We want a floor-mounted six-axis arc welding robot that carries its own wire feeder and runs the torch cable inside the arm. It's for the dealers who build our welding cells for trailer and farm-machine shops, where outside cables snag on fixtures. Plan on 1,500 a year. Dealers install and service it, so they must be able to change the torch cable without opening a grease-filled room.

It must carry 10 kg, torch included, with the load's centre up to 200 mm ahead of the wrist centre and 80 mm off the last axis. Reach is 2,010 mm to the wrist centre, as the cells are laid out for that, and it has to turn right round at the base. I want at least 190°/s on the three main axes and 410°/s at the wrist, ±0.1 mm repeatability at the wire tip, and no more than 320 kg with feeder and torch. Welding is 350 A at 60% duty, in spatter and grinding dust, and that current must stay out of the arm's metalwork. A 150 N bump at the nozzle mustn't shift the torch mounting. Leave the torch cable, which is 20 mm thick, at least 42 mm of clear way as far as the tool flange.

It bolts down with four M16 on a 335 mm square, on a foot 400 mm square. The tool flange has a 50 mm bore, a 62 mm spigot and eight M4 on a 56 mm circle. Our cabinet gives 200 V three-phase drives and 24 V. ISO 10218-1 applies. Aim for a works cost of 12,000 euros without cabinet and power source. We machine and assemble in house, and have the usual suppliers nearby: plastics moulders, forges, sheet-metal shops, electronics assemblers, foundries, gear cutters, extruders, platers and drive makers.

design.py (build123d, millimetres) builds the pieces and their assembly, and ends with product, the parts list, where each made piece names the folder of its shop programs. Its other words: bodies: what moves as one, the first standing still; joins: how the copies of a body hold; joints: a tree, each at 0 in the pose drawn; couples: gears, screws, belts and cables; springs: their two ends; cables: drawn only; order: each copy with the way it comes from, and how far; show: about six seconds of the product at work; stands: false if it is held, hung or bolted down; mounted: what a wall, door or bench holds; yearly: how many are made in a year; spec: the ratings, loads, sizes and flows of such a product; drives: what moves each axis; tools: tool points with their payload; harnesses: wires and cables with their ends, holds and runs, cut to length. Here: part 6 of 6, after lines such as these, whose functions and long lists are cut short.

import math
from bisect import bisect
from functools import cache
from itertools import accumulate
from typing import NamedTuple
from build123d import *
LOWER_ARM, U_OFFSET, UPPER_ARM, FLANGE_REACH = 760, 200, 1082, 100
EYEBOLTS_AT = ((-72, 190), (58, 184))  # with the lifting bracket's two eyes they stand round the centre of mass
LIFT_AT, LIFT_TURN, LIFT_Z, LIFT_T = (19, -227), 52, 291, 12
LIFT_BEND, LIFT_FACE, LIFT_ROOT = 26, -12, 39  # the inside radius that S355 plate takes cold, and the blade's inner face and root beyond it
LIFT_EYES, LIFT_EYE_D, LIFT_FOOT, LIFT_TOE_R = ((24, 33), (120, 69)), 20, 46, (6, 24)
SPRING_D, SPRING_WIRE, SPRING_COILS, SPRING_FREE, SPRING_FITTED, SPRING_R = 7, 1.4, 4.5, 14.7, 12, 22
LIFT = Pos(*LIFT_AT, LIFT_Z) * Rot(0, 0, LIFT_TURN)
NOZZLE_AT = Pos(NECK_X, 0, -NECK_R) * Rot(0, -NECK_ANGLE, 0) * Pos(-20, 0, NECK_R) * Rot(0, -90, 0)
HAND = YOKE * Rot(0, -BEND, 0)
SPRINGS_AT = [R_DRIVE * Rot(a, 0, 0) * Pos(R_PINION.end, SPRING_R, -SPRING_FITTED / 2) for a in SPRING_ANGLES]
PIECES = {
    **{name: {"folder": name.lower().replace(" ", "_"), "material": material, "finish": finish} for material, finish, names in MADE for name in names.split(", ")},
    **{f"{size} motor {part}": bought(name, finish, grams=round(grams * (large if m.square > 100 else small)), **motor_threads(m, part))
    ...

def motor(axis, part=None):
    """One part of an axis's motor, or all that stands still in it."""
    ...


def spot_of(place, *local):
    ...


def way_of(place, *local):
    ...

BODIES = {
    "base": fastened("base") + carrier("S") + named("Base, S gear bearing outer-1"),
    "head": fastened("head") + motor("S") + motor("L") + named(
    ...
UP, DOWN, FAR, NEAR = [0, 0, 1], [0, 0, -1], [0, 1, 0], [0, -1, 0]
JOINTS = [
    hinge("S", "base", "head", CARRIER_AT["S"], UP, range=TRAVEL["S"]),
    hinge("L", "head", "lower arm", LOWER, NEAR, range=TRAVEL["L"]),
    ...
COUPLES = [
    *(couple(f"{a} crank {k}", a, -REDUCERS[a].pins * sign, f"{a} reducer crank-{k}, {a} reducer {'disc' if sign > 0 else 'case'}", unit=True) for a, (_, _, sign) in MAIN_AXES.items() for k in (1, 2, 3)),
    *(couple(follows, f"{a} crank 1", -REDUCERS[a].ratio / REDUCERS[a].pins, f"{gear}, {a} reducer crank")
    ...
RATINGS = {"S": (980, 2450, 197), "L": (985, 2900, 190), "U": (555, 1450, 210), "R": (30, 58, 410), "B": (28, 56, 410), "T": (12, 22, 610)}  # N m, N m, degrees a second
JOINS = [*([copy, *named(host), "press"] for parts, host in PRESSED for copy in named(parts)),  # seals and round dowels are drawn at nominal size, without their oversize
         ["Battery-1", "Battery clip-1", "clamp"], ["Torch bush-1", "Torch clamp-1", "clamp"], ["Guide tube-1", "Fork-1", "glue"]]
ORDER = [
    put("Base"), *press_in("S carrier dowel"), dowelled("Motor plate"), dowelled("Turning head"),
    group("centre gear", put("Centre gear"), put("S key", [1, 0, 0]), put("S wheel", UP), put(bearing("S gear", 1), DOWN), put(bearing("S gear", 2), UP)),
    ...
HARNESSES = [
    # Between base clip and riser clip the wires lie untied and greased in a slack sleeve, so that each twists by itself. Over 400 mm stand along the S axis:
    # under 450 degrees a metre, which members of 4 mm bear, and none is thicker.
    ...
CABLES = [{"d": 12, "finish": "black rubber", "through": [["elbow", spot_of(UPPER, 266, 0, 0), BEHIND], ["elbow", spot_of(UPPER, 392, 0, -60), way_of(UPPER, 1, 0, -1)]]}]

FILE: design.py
product = {
    "name": "Motoman MA2010 arc welding robot",
    "yearly": 1500,
    "pieces": PIECES,
    "bodies": BODIES,
    "joins": JOINS,
    "joints": JOINTS,
    "couples": COUPLES,
    "springs": [{"copy": copy, "from": ["R scissor", spot_of(at)], "to": ["R pinion", spot_of(at, 0, 0, SPRING_FITTED)]} for copy, at in zip(SPRINGS, SPRINGS_AT)],
    "drives": [{"joint": a, "by": [motor(a, "stator"), motor(a, "rotor")], "rated": rated, "peak": peak, "speed": speed, "brake": True, **({"with": "B"} if a == "T" else {})}
               for a, (rated, peak, speed) in RATINGS.items()],
    "tools": [{"on": "Tool flange-1", "at": spot_of(HAND, -FLANGE_REACH, 0, 0), "payload_kg": 10}],
    "harnesses": HARNESSES,
    "cables": CABLES,
    "order": ORDER,
    "show": [{"move": {"S": -35, "L": 65, "U": 50, "B": 45}, "seconds": 1.5},
             {"move": {"S": -25, "L": 85, "U": 62, "R": 35, "B": 42, "T": -110}, "seconds": 1},
             {"move": {"S": 25, "R": -35, "T": 110}, "seconds": 2.5, "steady": True},
             {"move": {"S": 0, "L": 0, "U": 0, "R": 0, "B": 0, "T": 0}, "seconds": 1.5}],
    "stands": False,
    "mounted": ["Base-1"],
    "spec": {"grams": 290000,  # an estimate: 280 kg for the robot, 10 kg for feeder, torch and brackets
             "loads": [*({"on": "Lifting bracket-1", "newtons": 2900, "way": UP, "at": spot_of(LIFT, u, LIFT_FACE - LIFT_T / 2, LIFT_ROOT + v + LIFT_EYE_D / 2)} for u, v in LIFT_EYES),
                       *({"on": f"Eyebolt-{k + 1}", "newtons": 1450, "way": UP, "at": [*spot, LIFT_Z + 45]} for k, spot in enumerate(EYEBOLTS_AT)),  # either side bears the whole robot
                       {"on": "Tool flange-1", "newtons": 100, "way": DOWN, "at": spot_of(HAND, -FLANGE_REACH, 0, 0)},
                       {"on": "Gas nozzle-1", "newtons": 150, "way": way_of(HAND, 0, 0, 1), "at": spot_of(HAND * NOZZLE_AT, 0, 0, 80)}]},  # a bump on the work
}
